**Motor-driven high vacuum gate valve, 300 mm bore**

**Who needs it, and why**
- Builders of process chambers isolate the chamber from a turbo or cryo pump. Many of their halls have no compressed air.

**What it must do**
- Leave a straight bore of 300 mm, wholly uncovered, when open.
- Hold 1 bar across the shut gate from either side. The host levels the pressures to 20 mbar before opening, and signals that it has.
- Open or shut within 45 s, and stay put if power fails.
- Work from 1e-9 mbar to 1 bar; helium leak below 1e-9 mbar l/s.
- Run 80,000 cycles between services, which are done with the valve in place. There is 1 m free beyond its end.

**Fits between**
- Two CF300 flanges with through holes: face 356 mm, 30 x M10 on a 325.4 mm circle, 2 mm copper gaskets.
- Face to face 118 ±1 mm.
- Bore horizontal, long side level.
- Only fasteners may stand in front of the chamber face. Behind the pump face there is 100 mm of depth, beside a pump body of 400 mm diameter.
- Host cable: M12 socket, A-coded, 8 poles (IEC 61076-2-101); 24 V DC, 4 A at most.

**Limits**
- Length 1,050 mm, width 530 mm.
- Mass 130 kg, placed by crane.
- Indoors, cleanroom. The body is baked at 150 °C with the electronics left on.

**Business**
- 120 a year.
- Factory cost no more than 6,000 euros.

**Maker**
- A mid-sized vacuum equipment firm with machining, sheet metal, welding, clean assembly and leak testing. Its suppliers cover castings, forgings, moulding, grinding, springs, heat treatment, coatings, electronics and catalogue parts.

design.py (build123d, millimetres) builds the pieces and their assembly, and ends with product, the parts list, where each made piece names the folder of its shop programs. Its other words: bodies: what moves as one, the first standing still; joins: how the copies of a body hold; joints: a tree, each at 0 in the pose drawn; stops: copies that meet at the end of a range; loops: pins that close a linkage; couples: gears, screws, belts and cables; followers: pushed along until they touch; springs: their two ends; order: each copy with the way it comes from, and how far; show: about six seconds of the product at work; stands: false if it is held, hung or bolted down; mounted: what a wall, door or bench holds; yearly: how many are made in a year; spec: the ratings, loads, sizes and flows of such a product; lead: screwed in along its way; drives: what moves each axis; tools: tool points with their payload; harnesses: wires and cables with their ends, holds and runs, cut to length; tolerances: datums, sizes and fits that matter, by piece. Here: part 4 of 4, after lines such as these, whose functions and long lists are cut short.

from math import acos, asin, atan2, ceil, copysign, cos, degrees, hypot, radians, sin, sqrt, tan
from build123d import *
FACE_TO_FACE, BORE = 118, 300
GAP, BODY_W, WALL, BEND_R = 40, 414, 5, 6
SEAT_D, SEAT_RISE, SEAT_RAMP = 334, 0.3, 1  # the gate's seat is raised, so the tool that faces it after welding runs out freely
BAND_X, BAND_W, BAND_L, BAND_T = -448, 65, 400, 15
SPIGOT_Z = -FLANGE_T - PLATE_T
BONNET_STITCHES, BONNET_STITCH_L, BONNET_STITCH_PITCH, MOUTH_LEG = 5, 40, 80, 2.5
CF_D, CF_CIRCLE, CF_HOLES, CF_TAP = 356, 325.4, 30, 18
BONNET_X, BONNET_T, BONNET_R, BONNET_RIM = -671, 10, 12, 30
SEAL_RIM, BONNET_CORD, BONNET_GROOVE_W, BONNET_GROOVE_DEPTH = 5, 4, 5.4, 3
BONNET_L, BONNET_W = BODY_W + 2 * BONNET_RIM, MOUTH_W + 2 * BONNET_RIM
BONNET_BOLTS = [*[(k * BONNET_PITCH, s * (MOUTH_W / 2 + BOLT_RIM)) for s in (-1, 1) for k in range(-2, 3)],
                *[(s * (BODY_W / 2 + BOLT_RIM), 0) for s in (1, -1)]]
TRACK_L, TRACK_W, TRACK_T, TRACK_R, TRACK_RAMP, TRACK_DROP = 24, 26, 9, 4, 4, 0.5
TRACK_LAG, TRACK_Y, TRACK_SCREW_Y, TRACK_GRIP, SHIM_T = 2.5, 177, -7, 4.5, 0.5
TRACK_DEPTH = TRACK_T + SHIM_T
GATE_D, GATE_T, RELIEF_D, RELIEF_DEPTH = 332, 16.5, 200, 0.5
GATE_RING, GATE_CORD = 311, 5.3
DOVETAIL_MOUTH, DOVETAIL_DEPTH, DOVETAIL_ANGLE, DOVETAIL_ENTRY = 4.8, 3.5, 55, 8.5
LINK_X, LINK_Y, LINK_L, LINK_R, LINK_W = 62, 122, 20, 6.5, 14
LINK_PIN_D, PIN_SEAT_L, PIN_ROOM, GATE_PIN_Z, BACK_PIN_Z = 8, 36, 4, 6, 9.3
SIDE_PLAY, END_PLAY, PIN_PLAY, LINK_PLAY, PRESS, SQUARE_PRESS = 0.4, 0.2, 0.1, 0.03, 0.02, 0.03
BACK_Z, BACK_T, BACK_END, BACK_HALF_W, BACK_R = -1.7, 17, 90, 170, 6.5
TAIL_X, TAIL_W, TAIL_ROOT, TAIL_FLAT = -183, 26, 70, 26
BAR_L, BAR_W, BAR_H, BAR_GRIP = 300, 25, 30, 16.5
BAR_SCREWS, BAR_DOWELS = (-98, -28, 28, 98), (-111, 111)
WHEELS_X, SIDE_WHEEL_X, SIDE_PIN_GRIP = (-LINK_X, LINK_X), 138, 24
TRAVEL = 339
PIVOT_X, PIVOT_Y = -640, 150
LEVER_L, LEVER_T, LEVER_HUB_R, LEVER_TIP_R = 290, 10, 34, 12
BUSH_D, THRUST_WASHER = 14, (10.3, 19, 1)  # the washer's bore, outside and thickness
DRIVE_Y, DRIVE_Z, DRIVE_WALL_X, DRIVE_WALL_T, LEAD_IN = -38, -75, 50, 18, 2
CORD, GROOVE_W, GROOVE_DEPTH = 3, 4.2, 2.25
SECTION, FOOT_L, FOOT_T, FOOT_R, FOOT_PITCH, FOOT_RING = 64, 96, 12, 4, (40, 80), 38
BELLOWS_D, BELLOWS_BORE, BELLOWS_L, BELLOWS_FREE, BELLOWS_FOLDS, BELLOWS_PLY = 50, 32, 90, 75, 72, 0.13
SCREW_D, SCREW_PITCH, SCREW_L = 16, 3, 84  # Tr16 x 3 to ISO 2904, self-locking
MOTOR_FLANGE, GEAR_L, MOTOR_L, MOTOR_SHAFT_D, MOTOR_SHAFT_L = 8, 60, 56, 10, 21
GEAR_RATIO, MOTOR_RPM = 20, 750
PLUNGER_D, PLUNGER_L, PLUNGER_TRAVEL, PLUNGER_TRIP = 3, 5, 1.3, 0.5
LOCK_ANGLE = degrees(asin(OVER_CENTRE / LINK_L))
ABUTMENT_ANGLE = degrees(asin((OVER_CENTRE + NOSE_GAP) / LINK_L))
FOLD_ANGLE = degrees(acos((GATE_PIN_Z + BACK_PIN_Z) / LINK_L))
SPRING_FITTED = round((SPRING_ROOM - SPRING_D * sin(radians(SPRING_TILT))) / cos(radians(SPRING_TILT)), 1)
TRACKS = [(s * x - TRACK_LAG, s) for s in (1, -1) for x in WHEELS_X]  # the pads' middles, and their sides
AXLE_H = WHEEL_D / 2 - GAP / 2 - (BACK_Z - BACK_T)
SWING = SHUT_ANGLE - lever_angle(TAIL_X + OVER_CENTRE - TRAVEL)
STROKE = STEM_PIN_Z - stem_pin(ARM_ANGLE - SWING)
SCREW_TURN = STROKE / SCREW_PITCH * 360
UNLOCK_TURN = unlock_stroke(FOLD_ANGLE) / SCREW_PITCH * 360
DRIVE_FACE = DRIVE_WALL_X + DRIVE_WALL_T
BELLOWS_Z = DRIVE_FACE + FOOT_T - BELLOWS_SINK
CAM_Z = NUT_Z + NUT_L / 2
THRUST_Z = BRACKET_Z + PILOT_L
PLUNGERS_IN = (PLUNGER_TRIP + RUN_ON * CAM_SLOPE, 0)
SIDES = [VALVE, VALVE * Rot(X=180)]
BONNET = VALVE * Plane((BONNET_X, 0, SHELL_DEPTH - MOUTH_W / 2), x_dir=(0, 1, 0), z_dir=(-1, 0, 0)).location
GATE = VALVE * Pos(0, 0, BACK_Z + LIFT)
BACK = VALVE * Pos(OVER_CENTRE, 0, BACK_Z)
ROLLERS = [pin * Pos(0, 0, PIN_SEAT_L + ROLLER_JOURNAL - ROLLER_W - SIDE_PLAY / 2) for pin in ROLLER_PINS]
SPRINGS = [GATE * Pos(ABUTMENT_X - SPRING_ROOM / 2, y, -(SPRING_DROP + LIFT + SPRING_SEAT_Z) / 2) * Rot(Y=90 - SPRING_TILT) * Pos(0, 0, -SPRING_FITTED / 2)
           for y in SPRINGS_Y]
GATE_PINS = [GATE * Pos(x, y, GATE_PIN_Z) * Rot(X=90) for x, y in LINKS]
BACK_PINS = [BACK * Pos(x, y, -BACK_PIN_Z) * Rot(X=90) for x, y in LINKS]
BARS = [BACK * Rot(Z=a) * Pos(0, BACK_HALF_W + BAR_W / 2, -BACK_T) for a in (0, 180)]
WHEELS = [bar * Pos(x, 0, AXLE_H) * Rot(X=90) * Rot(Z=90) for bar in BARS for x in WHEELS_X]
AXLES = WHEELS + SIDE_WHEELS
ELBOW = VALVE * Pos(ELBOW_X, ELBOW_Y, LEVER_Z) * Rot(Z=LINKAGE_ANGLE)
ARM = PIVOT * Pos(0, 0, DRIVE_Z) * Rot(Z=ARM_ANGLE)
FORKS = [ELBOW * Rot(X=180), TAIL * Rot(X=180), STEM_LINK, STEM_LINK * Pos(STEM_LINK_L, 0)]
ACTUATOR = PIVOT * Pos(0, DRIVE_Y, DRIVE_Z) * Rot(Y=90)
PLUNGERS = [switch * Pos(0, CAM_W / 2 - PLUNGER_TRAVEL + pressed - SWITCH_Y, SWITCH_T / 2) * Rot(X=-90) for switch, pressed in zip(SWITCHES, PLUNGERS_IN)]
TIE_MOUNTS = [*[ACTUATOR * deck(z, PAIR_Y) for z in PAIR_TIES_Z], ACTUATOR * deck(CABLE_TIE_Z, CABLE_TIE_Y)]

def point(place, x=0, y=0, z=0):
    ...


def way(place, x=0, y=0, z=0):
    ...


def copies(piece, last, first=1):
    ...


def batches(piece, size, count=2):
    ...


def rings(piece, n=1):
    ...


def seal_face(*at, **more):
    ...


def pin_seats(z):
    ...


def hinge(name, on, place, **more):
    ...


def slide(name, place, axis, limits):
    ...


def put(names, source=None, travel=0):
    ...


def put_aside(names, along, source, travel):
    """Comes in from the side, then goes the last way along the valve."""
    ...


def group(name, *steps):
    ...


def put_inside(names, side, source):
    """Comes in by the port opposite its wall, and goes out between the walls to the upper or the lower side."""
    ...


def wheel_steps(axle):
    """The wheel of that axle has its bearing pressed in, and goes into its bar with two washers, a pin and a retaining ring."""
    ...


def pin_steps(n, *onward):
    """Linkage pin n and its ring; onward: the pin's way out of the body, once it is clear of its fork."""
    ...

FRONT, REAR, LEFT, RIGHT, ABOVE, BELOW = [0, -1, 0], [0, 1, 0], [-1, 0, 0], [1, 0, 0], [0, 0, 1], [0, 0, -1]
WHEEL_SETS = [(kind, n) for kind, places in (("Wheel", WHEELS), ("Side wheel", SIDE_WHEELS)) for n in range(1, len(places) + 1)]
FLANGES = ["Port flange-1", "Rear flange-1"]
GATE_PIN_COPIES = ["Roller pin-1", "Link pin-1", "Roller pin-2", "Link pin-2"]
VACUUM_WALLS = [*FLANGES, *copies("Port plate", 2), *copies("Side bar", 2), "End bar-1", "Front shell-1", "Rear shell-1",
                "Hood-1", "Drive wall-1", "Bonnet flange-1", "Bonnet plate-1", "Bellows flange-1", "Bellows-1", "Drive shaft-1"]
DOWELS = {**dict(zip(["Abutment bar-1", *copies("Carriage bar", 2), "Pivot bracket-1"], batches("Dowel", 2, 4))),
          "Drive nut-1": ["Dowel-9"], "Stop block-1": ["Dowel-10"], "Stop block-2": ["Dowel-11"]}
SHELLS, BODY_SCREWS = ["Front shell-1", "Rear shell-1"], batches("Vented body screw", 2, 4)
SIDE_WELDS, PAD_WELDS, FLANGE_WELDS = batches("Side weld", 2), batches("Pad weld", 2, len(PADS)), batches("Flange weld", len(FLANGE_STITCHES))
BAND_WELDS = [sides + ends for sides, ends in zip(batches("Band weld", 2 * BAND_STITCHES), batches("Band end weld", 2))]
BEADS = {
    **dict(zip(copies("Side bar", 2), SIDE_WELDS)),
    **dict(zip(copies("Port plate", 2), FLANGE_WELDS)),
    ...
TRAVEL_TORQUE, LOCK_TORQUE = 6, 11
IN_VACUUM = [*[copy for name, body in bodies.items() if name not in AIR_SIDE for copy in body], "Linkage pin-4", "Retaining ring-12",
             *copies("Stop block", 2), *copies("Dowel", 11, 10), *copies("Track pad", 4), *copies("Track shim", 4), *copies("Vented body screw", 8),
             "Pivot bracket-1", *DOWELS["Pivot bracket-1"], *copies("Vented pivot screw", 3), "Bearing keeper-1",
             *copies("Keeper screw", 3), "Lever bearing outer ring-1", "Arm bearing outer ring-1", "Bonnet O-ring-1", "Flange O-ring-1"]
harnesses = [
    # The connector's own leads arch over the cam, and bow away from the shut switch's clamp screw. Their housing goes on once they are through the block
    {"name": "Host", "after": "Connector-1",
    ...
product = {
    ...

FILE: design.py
    "joins": [
        *[[flange, f"Port plate-{n}", "weld"] for n, flange in enumerate(FLANGES, 1)],
        *[[plate, bar, "weld"] for plate in copies("Port plate", 2) for bar in (*copies("Side bar", 2), "End bar-1")],
        *[[bar, other, "weld"] for bar in copies("Side bar", 2) for other in ("End bar-1", "Front shell-1", "Rear shell-1")],
        *[["Front shell-1", other, "weld"] for other in ("Rear shell-1", "Drive wall-1", "Hood-1")],
        *[[shell, other, "weld"] for n, shell in enumerate(SHELLS, 1) for other in (f"Port plate-{n}", f"Band-{n}")],
        *[[sheet, "Drive wall-1", "weld"] for sheet in ("Rear shell-1", "Hood-1")],
        *[[sheet, other, "weld"] for sheet in ("Front shell-1", "Hood-1") for other in ("Bonnet flange-1", "Lifting pad-3")],
        *[[f"Lifting pad-{n}", f"Side bar-{n}", "weld"] for n in (1, 2)],
        *[[bead, work, "weld"] for work, beads in BEADS.items() for bead in beads],
        ["Bellows-1", "Bellows flange-1", "weld"],
        *[[pin, "Gate-1", "press"] for pin in GATE_PIN_COPIES],
        *[[f"{kind} bearing outer ring-{n}", f"{kind}-{n}", "press"] for kind, n in WHEEL_SETS],
        *[["Pivot shaft-1", hub, "press"] for hub in ("Lever-1", "Arm-1")],
        ["Pivot bush-1", "Lever-1", "press"],
        ["Pivot bush-2", "Strongback-1", "press"],
        ["Lever bearing outer ring-1", "Pivot bracket-1", "press"],
        ["Arm bearing outer ring-1", "Pivot bracket-1", "press"],
        *[[dowel, host, "press"] for host, dowels in DOWELS.items() for dowel in dowels],
        *[[dowel, "Bellows flange-1", "press"] for dowel in copies("Flange dowel", 2)],
        *[[pipe, "Control cover-1", "press"] for pipe in copies("Light pipe", 2)],
    ],
    "joints": [
        hinge("lead screw", "body", ACTUATOR * Pos(0, 0, THRUST_Z), range=[0, SCREW_TURN]),
        slide("stem", ACTUATOR * Pos(0, 0, CAM_Z), LEFT, [0, STROKE]),
        hinge("stem link", "stem", FORKS[3]),
        hinge("lever", "body", ARM * Rot(X=180), range=[0, SWING]),
        hinge("lower linkage", "lever", FORKS[0]),
        slide("carriage", BACK, LEFT, [0, TRAVEL]),
        hinge("toggle 1", "carriage", BACK_PINS[0] * Rot(X=180), range=[LOCK_ANGLE - ABUTMENT_ANGLE, LOCK_ANGLE + FOLD_ANGLE]),
        *[hinge(f"toggle {n}", "carriage", BACK_PINS[n - 1] * Rot(X=180)) for n in (2, 3, 4)],
        hinge("gate", "toggle 1", GATE_PINS[0]),
        *[hinge(f"stop roller {n}", "gate", ROLLERS[n - 1]) for n in (1, 2)],
        *[hinge(f"wheel {n}", "carriage", axle) for n, axle in enumerate(AXLES, 1)],
        *[slide(f"{end} switch", place, way(place, z=1), [-pressed, PLUNGER_TRAVEL - pressed])
          for end, place, pressed in zip(("shut", "open"), PLUNGERS, PLUNGERS_IN)],
    ],
    "loops": [
        {"between": ["stem link", "lever"], "at": point(FORKS[2]), "axis": REAR},
        {"between": ["lower linkage", "carriage"], "at": point(FORKS[1]), "axis": REAR},
    ],
    "couples": [
        {"follows": "stem", "drive": "lead screw", "ratio": SCREW_PITCH / 360, "between": ["Drive nut-1", "Lead screw-1"]},
        # The four equal links are a parallelogram: through the gate's pins they turn alike, and keep the gate square to the bore.
        *[{"follows": f"toggle {n}", "drive": "toggle 1", "ratio": 1, "between": [f"Toggle link-{n}", GATE_PIN_COPIES[n - 1]]} for n in (2, 3, 4)],
        {"follows": "gate", "drive": "toggle 2", "ratio": 1, "between": [GATE_PIN_COPIES[1], "Toggle link-2"]},
        *[{"follows": f"wheel {n}", "drive": "carriage", "between": [f"Wheel-{n}", f"Track pad-{n}"], "friction": True}
          for n in range(1, len(WHEELS) + 1)],
    ],
    "followers": [
        {"joint": "toggle 1", "between": ["Stop roller-1", "Stop block-1"], "toward": 1},  # one of two rollers that bear alike
        {"joint": "shut switch", "between": ["Switch plunger-1", "Switch cam-1"], "toward": -1},
        {"joint": "open switch", "between": ["Switch plunger-2", "Switch cam-1"], "toward": -1},
    ],
    "stops": [
        {"joint": "toggle 1", "at": LOCK_ANGLE - ABUTMENT_ANGLE, "between": ["Abutment bar-1", "Strongback-1"]},
        {"joint": "toggle 1", "at": LOCK_ANGLE + FOLD_ANGLE, "between": ["Gate-1", "Strongback-1"]},
        {"joint": "stem", "at": STROKE, "between": ["Switch cam-1", "Actuator housing-1"]},
    ],

    "springs": [
        *[{"copy": f"Gate spring-{n}", "from": ["carriage", point(place)], "to": ["gate", point(place, z=SPRING_FITTED)]}
          for n, place in enumerate(SPRINGS, 1)],
        {"copy": "Bellows-1", "from": ["body", point(ACTUATOR, z=BELLOWS_Z)], "to": ["stem", point(ACTUATOR, z=BELLOWS_Z + BELLOWS_L)]},
    ],
    "drives": [{"joint": "lead screw", "by": ["Motor case-1", "Motor shaft-1"], "rated": TRAVEL_TORQUE, "peak": LOCK_TORQUE,
                "speed": 6 * MOTOR_RPM / GEAR_RATIO, "brake": False}],  # the screw locks itself
    "tools": [{"on": "Gate-1", "at": point(GATE, z=GATE_T), "payload_kg": 0}],
    "harnesses": harnesses,
    "order": [
        group("seat wall", put("Port plate-1"), put("Port flange-1", FRONT, 20), put(FLANGE_WELDS[0], FRONT, 40)),
        group("pocket", put("Drive wall-1"), put("Rear shell-1", RIGHT, 20), put("Hood-1", LEFT, 20), put("Front shell-1", FRONT, 40),
              put("Bonnet flange-1", LEFT, 20), put("Mouth weld-1", LEFT, 20), put("Bonnet weld-1", FRONT, 140),
              put(copies("Hood weld", BONNET_STITCHES), REAR, 40), put("Lifting pad-3", ABOVE, 30), put(PAD_WELDS[2], ABOVE, 30),
              put("Band-1", FRONT, 20), put(BAND_WELDS[0], FRONT, 20), put("Band-2", REAR, 20), put(BAND_WELDS[1], REAR, 20)),
        put("Port plate-2"), put("Rear flange-1", REAR, 20), put(FLANGE_WELDS[1], REAR, 40), put("End bar-1", FRONT, 50),
        put(copies("Side bar", 2), FRONT, 50), put("@seat wall", FRONT, 30), put(copies("End weld", 2), RIGHT, 10),
        *[put(names, source, 20) for n, source in ((1, ABOVE), (2, BELOW)) for names in (SIDE_WELDS[n - 1], f"Lifting pad-{n}", PAD_WELDS[n - 1])],
        put("@pocket", LEFT, 30), put("Pocket weld-1", FRONT, 40), put("Pocket weld-2", REAR, 40),
        *[group(f"stop {n}", put(f"Stop block-{n}"), put(DOWELS[f"Stop block-{n}"], FRONT, 20)) for n in (1, 2)],
        *[put_inside(names, side, REAR) for k, side in enumerate((1, -1)) for names in (f"@stop {k + 1}", BODY_SCREWS[k])],
        *[put_inside(pairs[k], side, FRONT) for k, side in enumerate((1, -1)) for pairs in (batches("Track shim", 2), batches("Track pad", 2), BODY_SCREWS[2:])],
        *[group(f"roller {n}", put(f"Roller pin-{n}"), put(f"Stop roller-{n}", source, 70)) for n, source in ((1, BELOW), (2, ABOVE))],
        group("abutment", put("Abutment bar-1"), put(DOWELS["Abutment bar-1"], FRONT, 20), put(copies("Vented pilot screw", 8, 5), LEFT, 15)),
        group("gate", put("Gate-1"), put(copies("Toggle link", 4), REAR, 20), put("Link pin-1", ABOVE, 70), put("Link pin-2", BELOW, 70),
              put("@roller 1", ABOVE, 70), put("@roller 2", BELOW, 70), put("@abutment", REAR, 30),
              put(copies("Vented gate screw", 4), REAR, 30), put("Gate O-ring-1", FRONT, 10)),
        *[group(f"bar {k}", put(f"Carriage bar-{k}"), put(DOWELS[f"Carriage bar-{k}"], way(BARS[k - 1], y=-1), 20),
                *[step for n in wheels for step in wheel_steps(n)])
          for k, wheels in ((1, (1, 2, 5, 6)), (2, (3, 4, 7, 8)))],
        group("linkage", put("Linkage rod-1"), put("Jam nut-1", way(ELBOW, x=1), 35), put("Clevis-1", way(ELBOW, x=1), 30)),
        group("lever", put("Lever-1"), put("Pivot bush-1", FRONT, 15)),
        group("shaft", put("Pivot shaft-1"), put(rings("Lever bearing"), FRONT, 50)),
        group("pivot", put("Pivot bracket-1"), put(DOWELS["Pivot bracket-1"], RIGHT, 20), put(rings("Arm bearing"), FRONT, 80), put("Shaft spacer-1", FRONT, 70),
              put("Arm-1", BELOW, 60), put("@shaft", FRONT, 80), put("Bearing keeper-1", FRONT, 40), put(copies("Keeper screw", 3), FRONT, 20),
              put("@lever", FRONT, 20), put("Lever washer-1", FRONT, 15), put("Retaining ring-13", LEFT, 25)),
        group("carriage", put("Strongback-1"), put("Pivot bush-2", FRONT, 15), put(copies("Vented pilot screw", 4), RIGHT, 15),
              put("@gate", FRONT, 40), put(copies("Link pin", 4, 3), ABOVE, 70), put(copies("Link pin", 6, 5), BELOW, 70),
              put(copies("Set screw", 2), RIGHT, 45), put(copies("Set screw", 4, 3), LEFT, 45), put(copies("Gate spring", 4), REAR, 25),
              put("@bar 1", ABOVE, 30), put(copies("Vented bar screw", 4), ABOVE, 45), put("@bar 2", BELOW, 30),
              put(copies("Vented bar screw", 8, 5), BELOW, 45), put("@linkage", LEFT, 40), put(copies("Thrust washer", 4, 3), ABOVE, 30), *pin_steps(2),
              put("@pivot", LEFT, 40), put(copies("Thrust washer", 2), ABOVE, 30), *pin_steps(1)),
        put("@carriage", LEFT, 880), put(copies("Vented pivot screw", 3), LEFT, 150),
        group("screw", put("Lead screw-1"), put(rings("Thrust bearing"), RIGHT, 45), put("Lock nut-1", RIGHT, 30), put("Shaft key-1", REAR, 10)),
        group("flange", put("Bellows flange-1"), put(copies("Flange dowel", 2), RIGHT, 25)),
        group("nut", put("Drive nut-1"), put("Dowel-9", LEFT, 20)),
        group("actuator", put("Drive shaft-1"), put("Stem link-1", LEFT, 30), *pin_steps(4), put("Bellows-1", LEFT, 155),
              put("@flange", LEFT, 90), put("@nut", RIGHT, 10), put(copies("Collar screw", 4), RIGHT, 50), put("Heat break-1", RIGHT, 145),
              put("Actuator housing-1", RIGHT, 140), put(copies("Housing screw", 2), RIGHT, 40), put("Switch cam-1", REAR, 20),
              put("Cam screw-1", REAR, 30), put("Bearing retainer-1", RIGHT, 10),
              {**put("@screw", RIGHT, 90), "lead": SCREW_PITCH, "at": point(ACTUATOR)}, put("Motor bracket-1", RIGHT, 50),
              put_aside(copies("Bracket screw", 2), 26, REAR, 30), put_aside(copies("Bracket screw", 4, 3), 26, FRONT, 30),
              put("Coupling-1", RIGHT, 40), put("Coupling screw-1", REAR, 35), put("Grease nipple-1", ABOVE, 15)),
        put("Flange O-ring-1", RIGHT, 10), put("@actuator", RIGHT, 55), put_aside(copies("Flange screw", 4), 55, REAR, 80),
        *pin_steps(3, [0, 0, -20], [-150, 0, 0]), put_aside(["Motor case-1", "Motor shaft-1"], MOTOR_SHAFT_L + 1, REAR, 80),
        *[put_aside(f"Motor screw-{n}", -18, ABOVE if n % 2 else BELOW, 80) for n in (1, 2, 3, 4)], put("Coupling screw-2", REAR, 35),
        group("connector block", put("Connector block-1"), put("Connector-1", RIGHT, 15)),
        put("@connector block", REAR, 40), put(copies("Cover screw", 6, 5), REAR, 50), put("Gland-1", RIGHT, 15),
        put(copies("Tie mount", len(TIE_MOUNTS)), REAR, 40), put(copies("Mount screw", len(TIE_MOUNTS)), REAR, 40),
        *[group(f"switch {n}", put(f"Switch slider-{n}"), put([f"Limit switch-{n}", f"Switch plunger-{n}"], REAR, 20), put(screws, REAR, 20))
          for n, screws in enumerate(batches("Switch screw", 2), 1)],
        put("@switch 1", REAR, 20), put("@switch 2", REAR, 20), put(copies("Slider screw", 2), REAR, 20),
        put(copies("Board spacer", 4), REAR, 20), put("Control board-1", REAR, 20), put(copies("Board screw", 4), REAR, 25),
        group("cover", put("Control cover-1"), put(copies("Light pipe", 2), REAR, 25)),
        put("@cover", REAR, 40), put(copies("Cover screw", 4), REAR, 50),
        group("bonnet", put("Bonnet plate-1"), put("Bonnet O-ring-1", RIGHT, 10)),
        put("@bonnet", LEFT, 20),
        *[put(f"Bonnet nut-{n}", way(BONNET, y=copysign(1, y)) if y else way(BONNET, x=copysign(1, x)), 80)
          for n, (x, y) in enumerate(BONNET_BOLTS, 1)],
        put(copies("Bonnet screw", len(BONNET_BOLTS)), LEFT, 35), put(copies("Stud", CF_HOLES), FRONT, 25),
    ],
    "show": [{"move": {"lead screw": turn}, "seconds": seconds}
             for turn, seconds in ((UNLOCK_TURN, 0.5), (SCREW_TURN, 2), (SCREW_TURN, 1), (UNLOCK_TURN, 2), (0, 0.5))],
    # Faces that an O-ring bears on are finished along the ring. From seat to track pad, all that sets the gate's squeeze is held within
    # the reach of the shims. The shells' legs set the pocket's gap. The bushes' fits and the bars' dowel holes are held closer than usual.
    "tolerances": {
        "Port flange": {"features": [seal_face((GATE_RING + GATE_CORD) / 2, 0, SPIGOT_Z - SEAT_RISE, place=0.05)]},
        "Rear flange": {"features": [{"at": [x, s * TRACK_Y, SPIGOT_Z + TRACK_DEPTH], "place": 0.05} for x, s in TRACKS]},
        "Track pad": {"datums": [[0, 0, -TRACK_T]], "features": [{"at": [0, 0, 0], "place": 0.02, "ra": 0.4}]},
        **{shell: {"datums": [[BAND_X, 0, GAP / 2]], "features": [{"at": [BAND_X, s * (BODY_W - WALL) / 2, 0], "place": 0.25} for s in (1, -1)]}
           for shell in ("Front shell", "Rear shell")},
        "Gate": {"features": [seal_face(0, (GATE_RING + GATE_CORD) / 2, GATE_T - DOVETAIL_DEPTH, place=0.04), {"at": [0, 0, GATE_T], "place": 0.04},
                              *pin_seats(GATE_PIN_Z)]},
        "Bonnet flange": {"features": [seal_face(BODY_W / 2 + SEAL_RIM, 0, BONNET_T, place=0.1)]},
        "Bonnet plate": {"features": [seal_face(BODY_W / 2 + SEAL_RIM, 0, BONNET_GROOVE_DEPTH, place=0.05)]},
        "Drive wall": {"features": [seal_face(PIVOT_X + DRIVE_FACE, -PIVOT_Y - DRIVE_Y, (FOOT_RING + CORD) / 2 - DRIVE_Z, place=0.1)]},
        "Bellows flange": {"features": [seal_face((FOOT_RING + CORD) / 2, 0, GROOVE_DEPTH, place=0.05)]},
        "Pivot bush": {"features": [{"at": [BUSH_D / 2 + PRESS, 0, 0], "size": "h6"}]},
        "Lever": {"features": [{"at": [LEVER_L, 0, 0], "size": "H6"}]},
        "Strongback": {"features": [{"at": [TAIL_X, 0, -LEVER_T / 2], "size": "H6"}, *pin_seats(-BACK_PIN_Z),
                                    *[{"at": [x, s * (BACK_HALF_W - 1), -BACK_T / 2], "position": 0.05} for x in BAR_DOWELS for s in (1, -1)]]},
        "Carriage bar": {"features": [*[{"at": [x, 0, BACK_T / 2], "position": 0.04} for x in BAR_DOWELS],
                                      *[{"at": [x, BAR_W / 2 - 1, AXLE_H], "size": "H7", "position": 0.06} for x in WHEELS_X]]},
        "Toggle link": {"features": [{"at": [x, 0, 0], "size": "H7", "position": 0.04, "ra": 0.8} for x in (0, LINK_L)]},
    },
    "stands": False,
    "mounted": FLANGES,
    "spec": {
        "grams": 118000,
        "size": [914, None, BONNET_L],
        "mates": [[flange, "CF300 flange", point(side, z=FACE_TO_FACE / 2), way(side, z=1)] for flange, side in zip(FLANGES, SIDES)],
        "vacuum": VACUUM_WALLS,
        "wetted": VACUUM_WALLS + IN_VACUUM,
        "mbar": 1e-9,
        "bar": 1,
        "use": "indoor, cleanroom",
        "bake_c": 150,  # the body; the actuator is left unwrapped, and behind its heat break stays under 60
        "volts": 24,
        "watts": 60,
        "flows": [{"of": "vacuum", "bar": 1, "in": point(SIDES[0], z=FACE_TO_FACE / 2 - 5), "out": point(SIDES[1], z=FACE_TO_FACE / 2 - 5),
                   "open": {"lead screw": SCREW_TURN, "carriage": TRAVEL}, "shut": {"lead screw": 0}, "bore": BORE}],
        "loads": [{"on": "Gate-1", "newtons": 7900, "way": REAR, "at": point(GATE, z=GATE_T)}],  # 1 bar that lifts the gate off its seat
        # Lifting carriage and gate; and locking with dry pins, where seal, springs and weight ask 1750 N of the carriage
        "work": [{"drive": "lead screw", "by": "motor", "out": "carriage", "travel": TRAVEL, "newtons": 260, "rated": 1000 * TRAVEL_TORQUE},
                 {"drive": "lead screw", "by": "motor", "out": "stem", "travel": STROKE, "newtons": 4850, "rated": 1000 * LOCK_TORQUE}],
    },
}
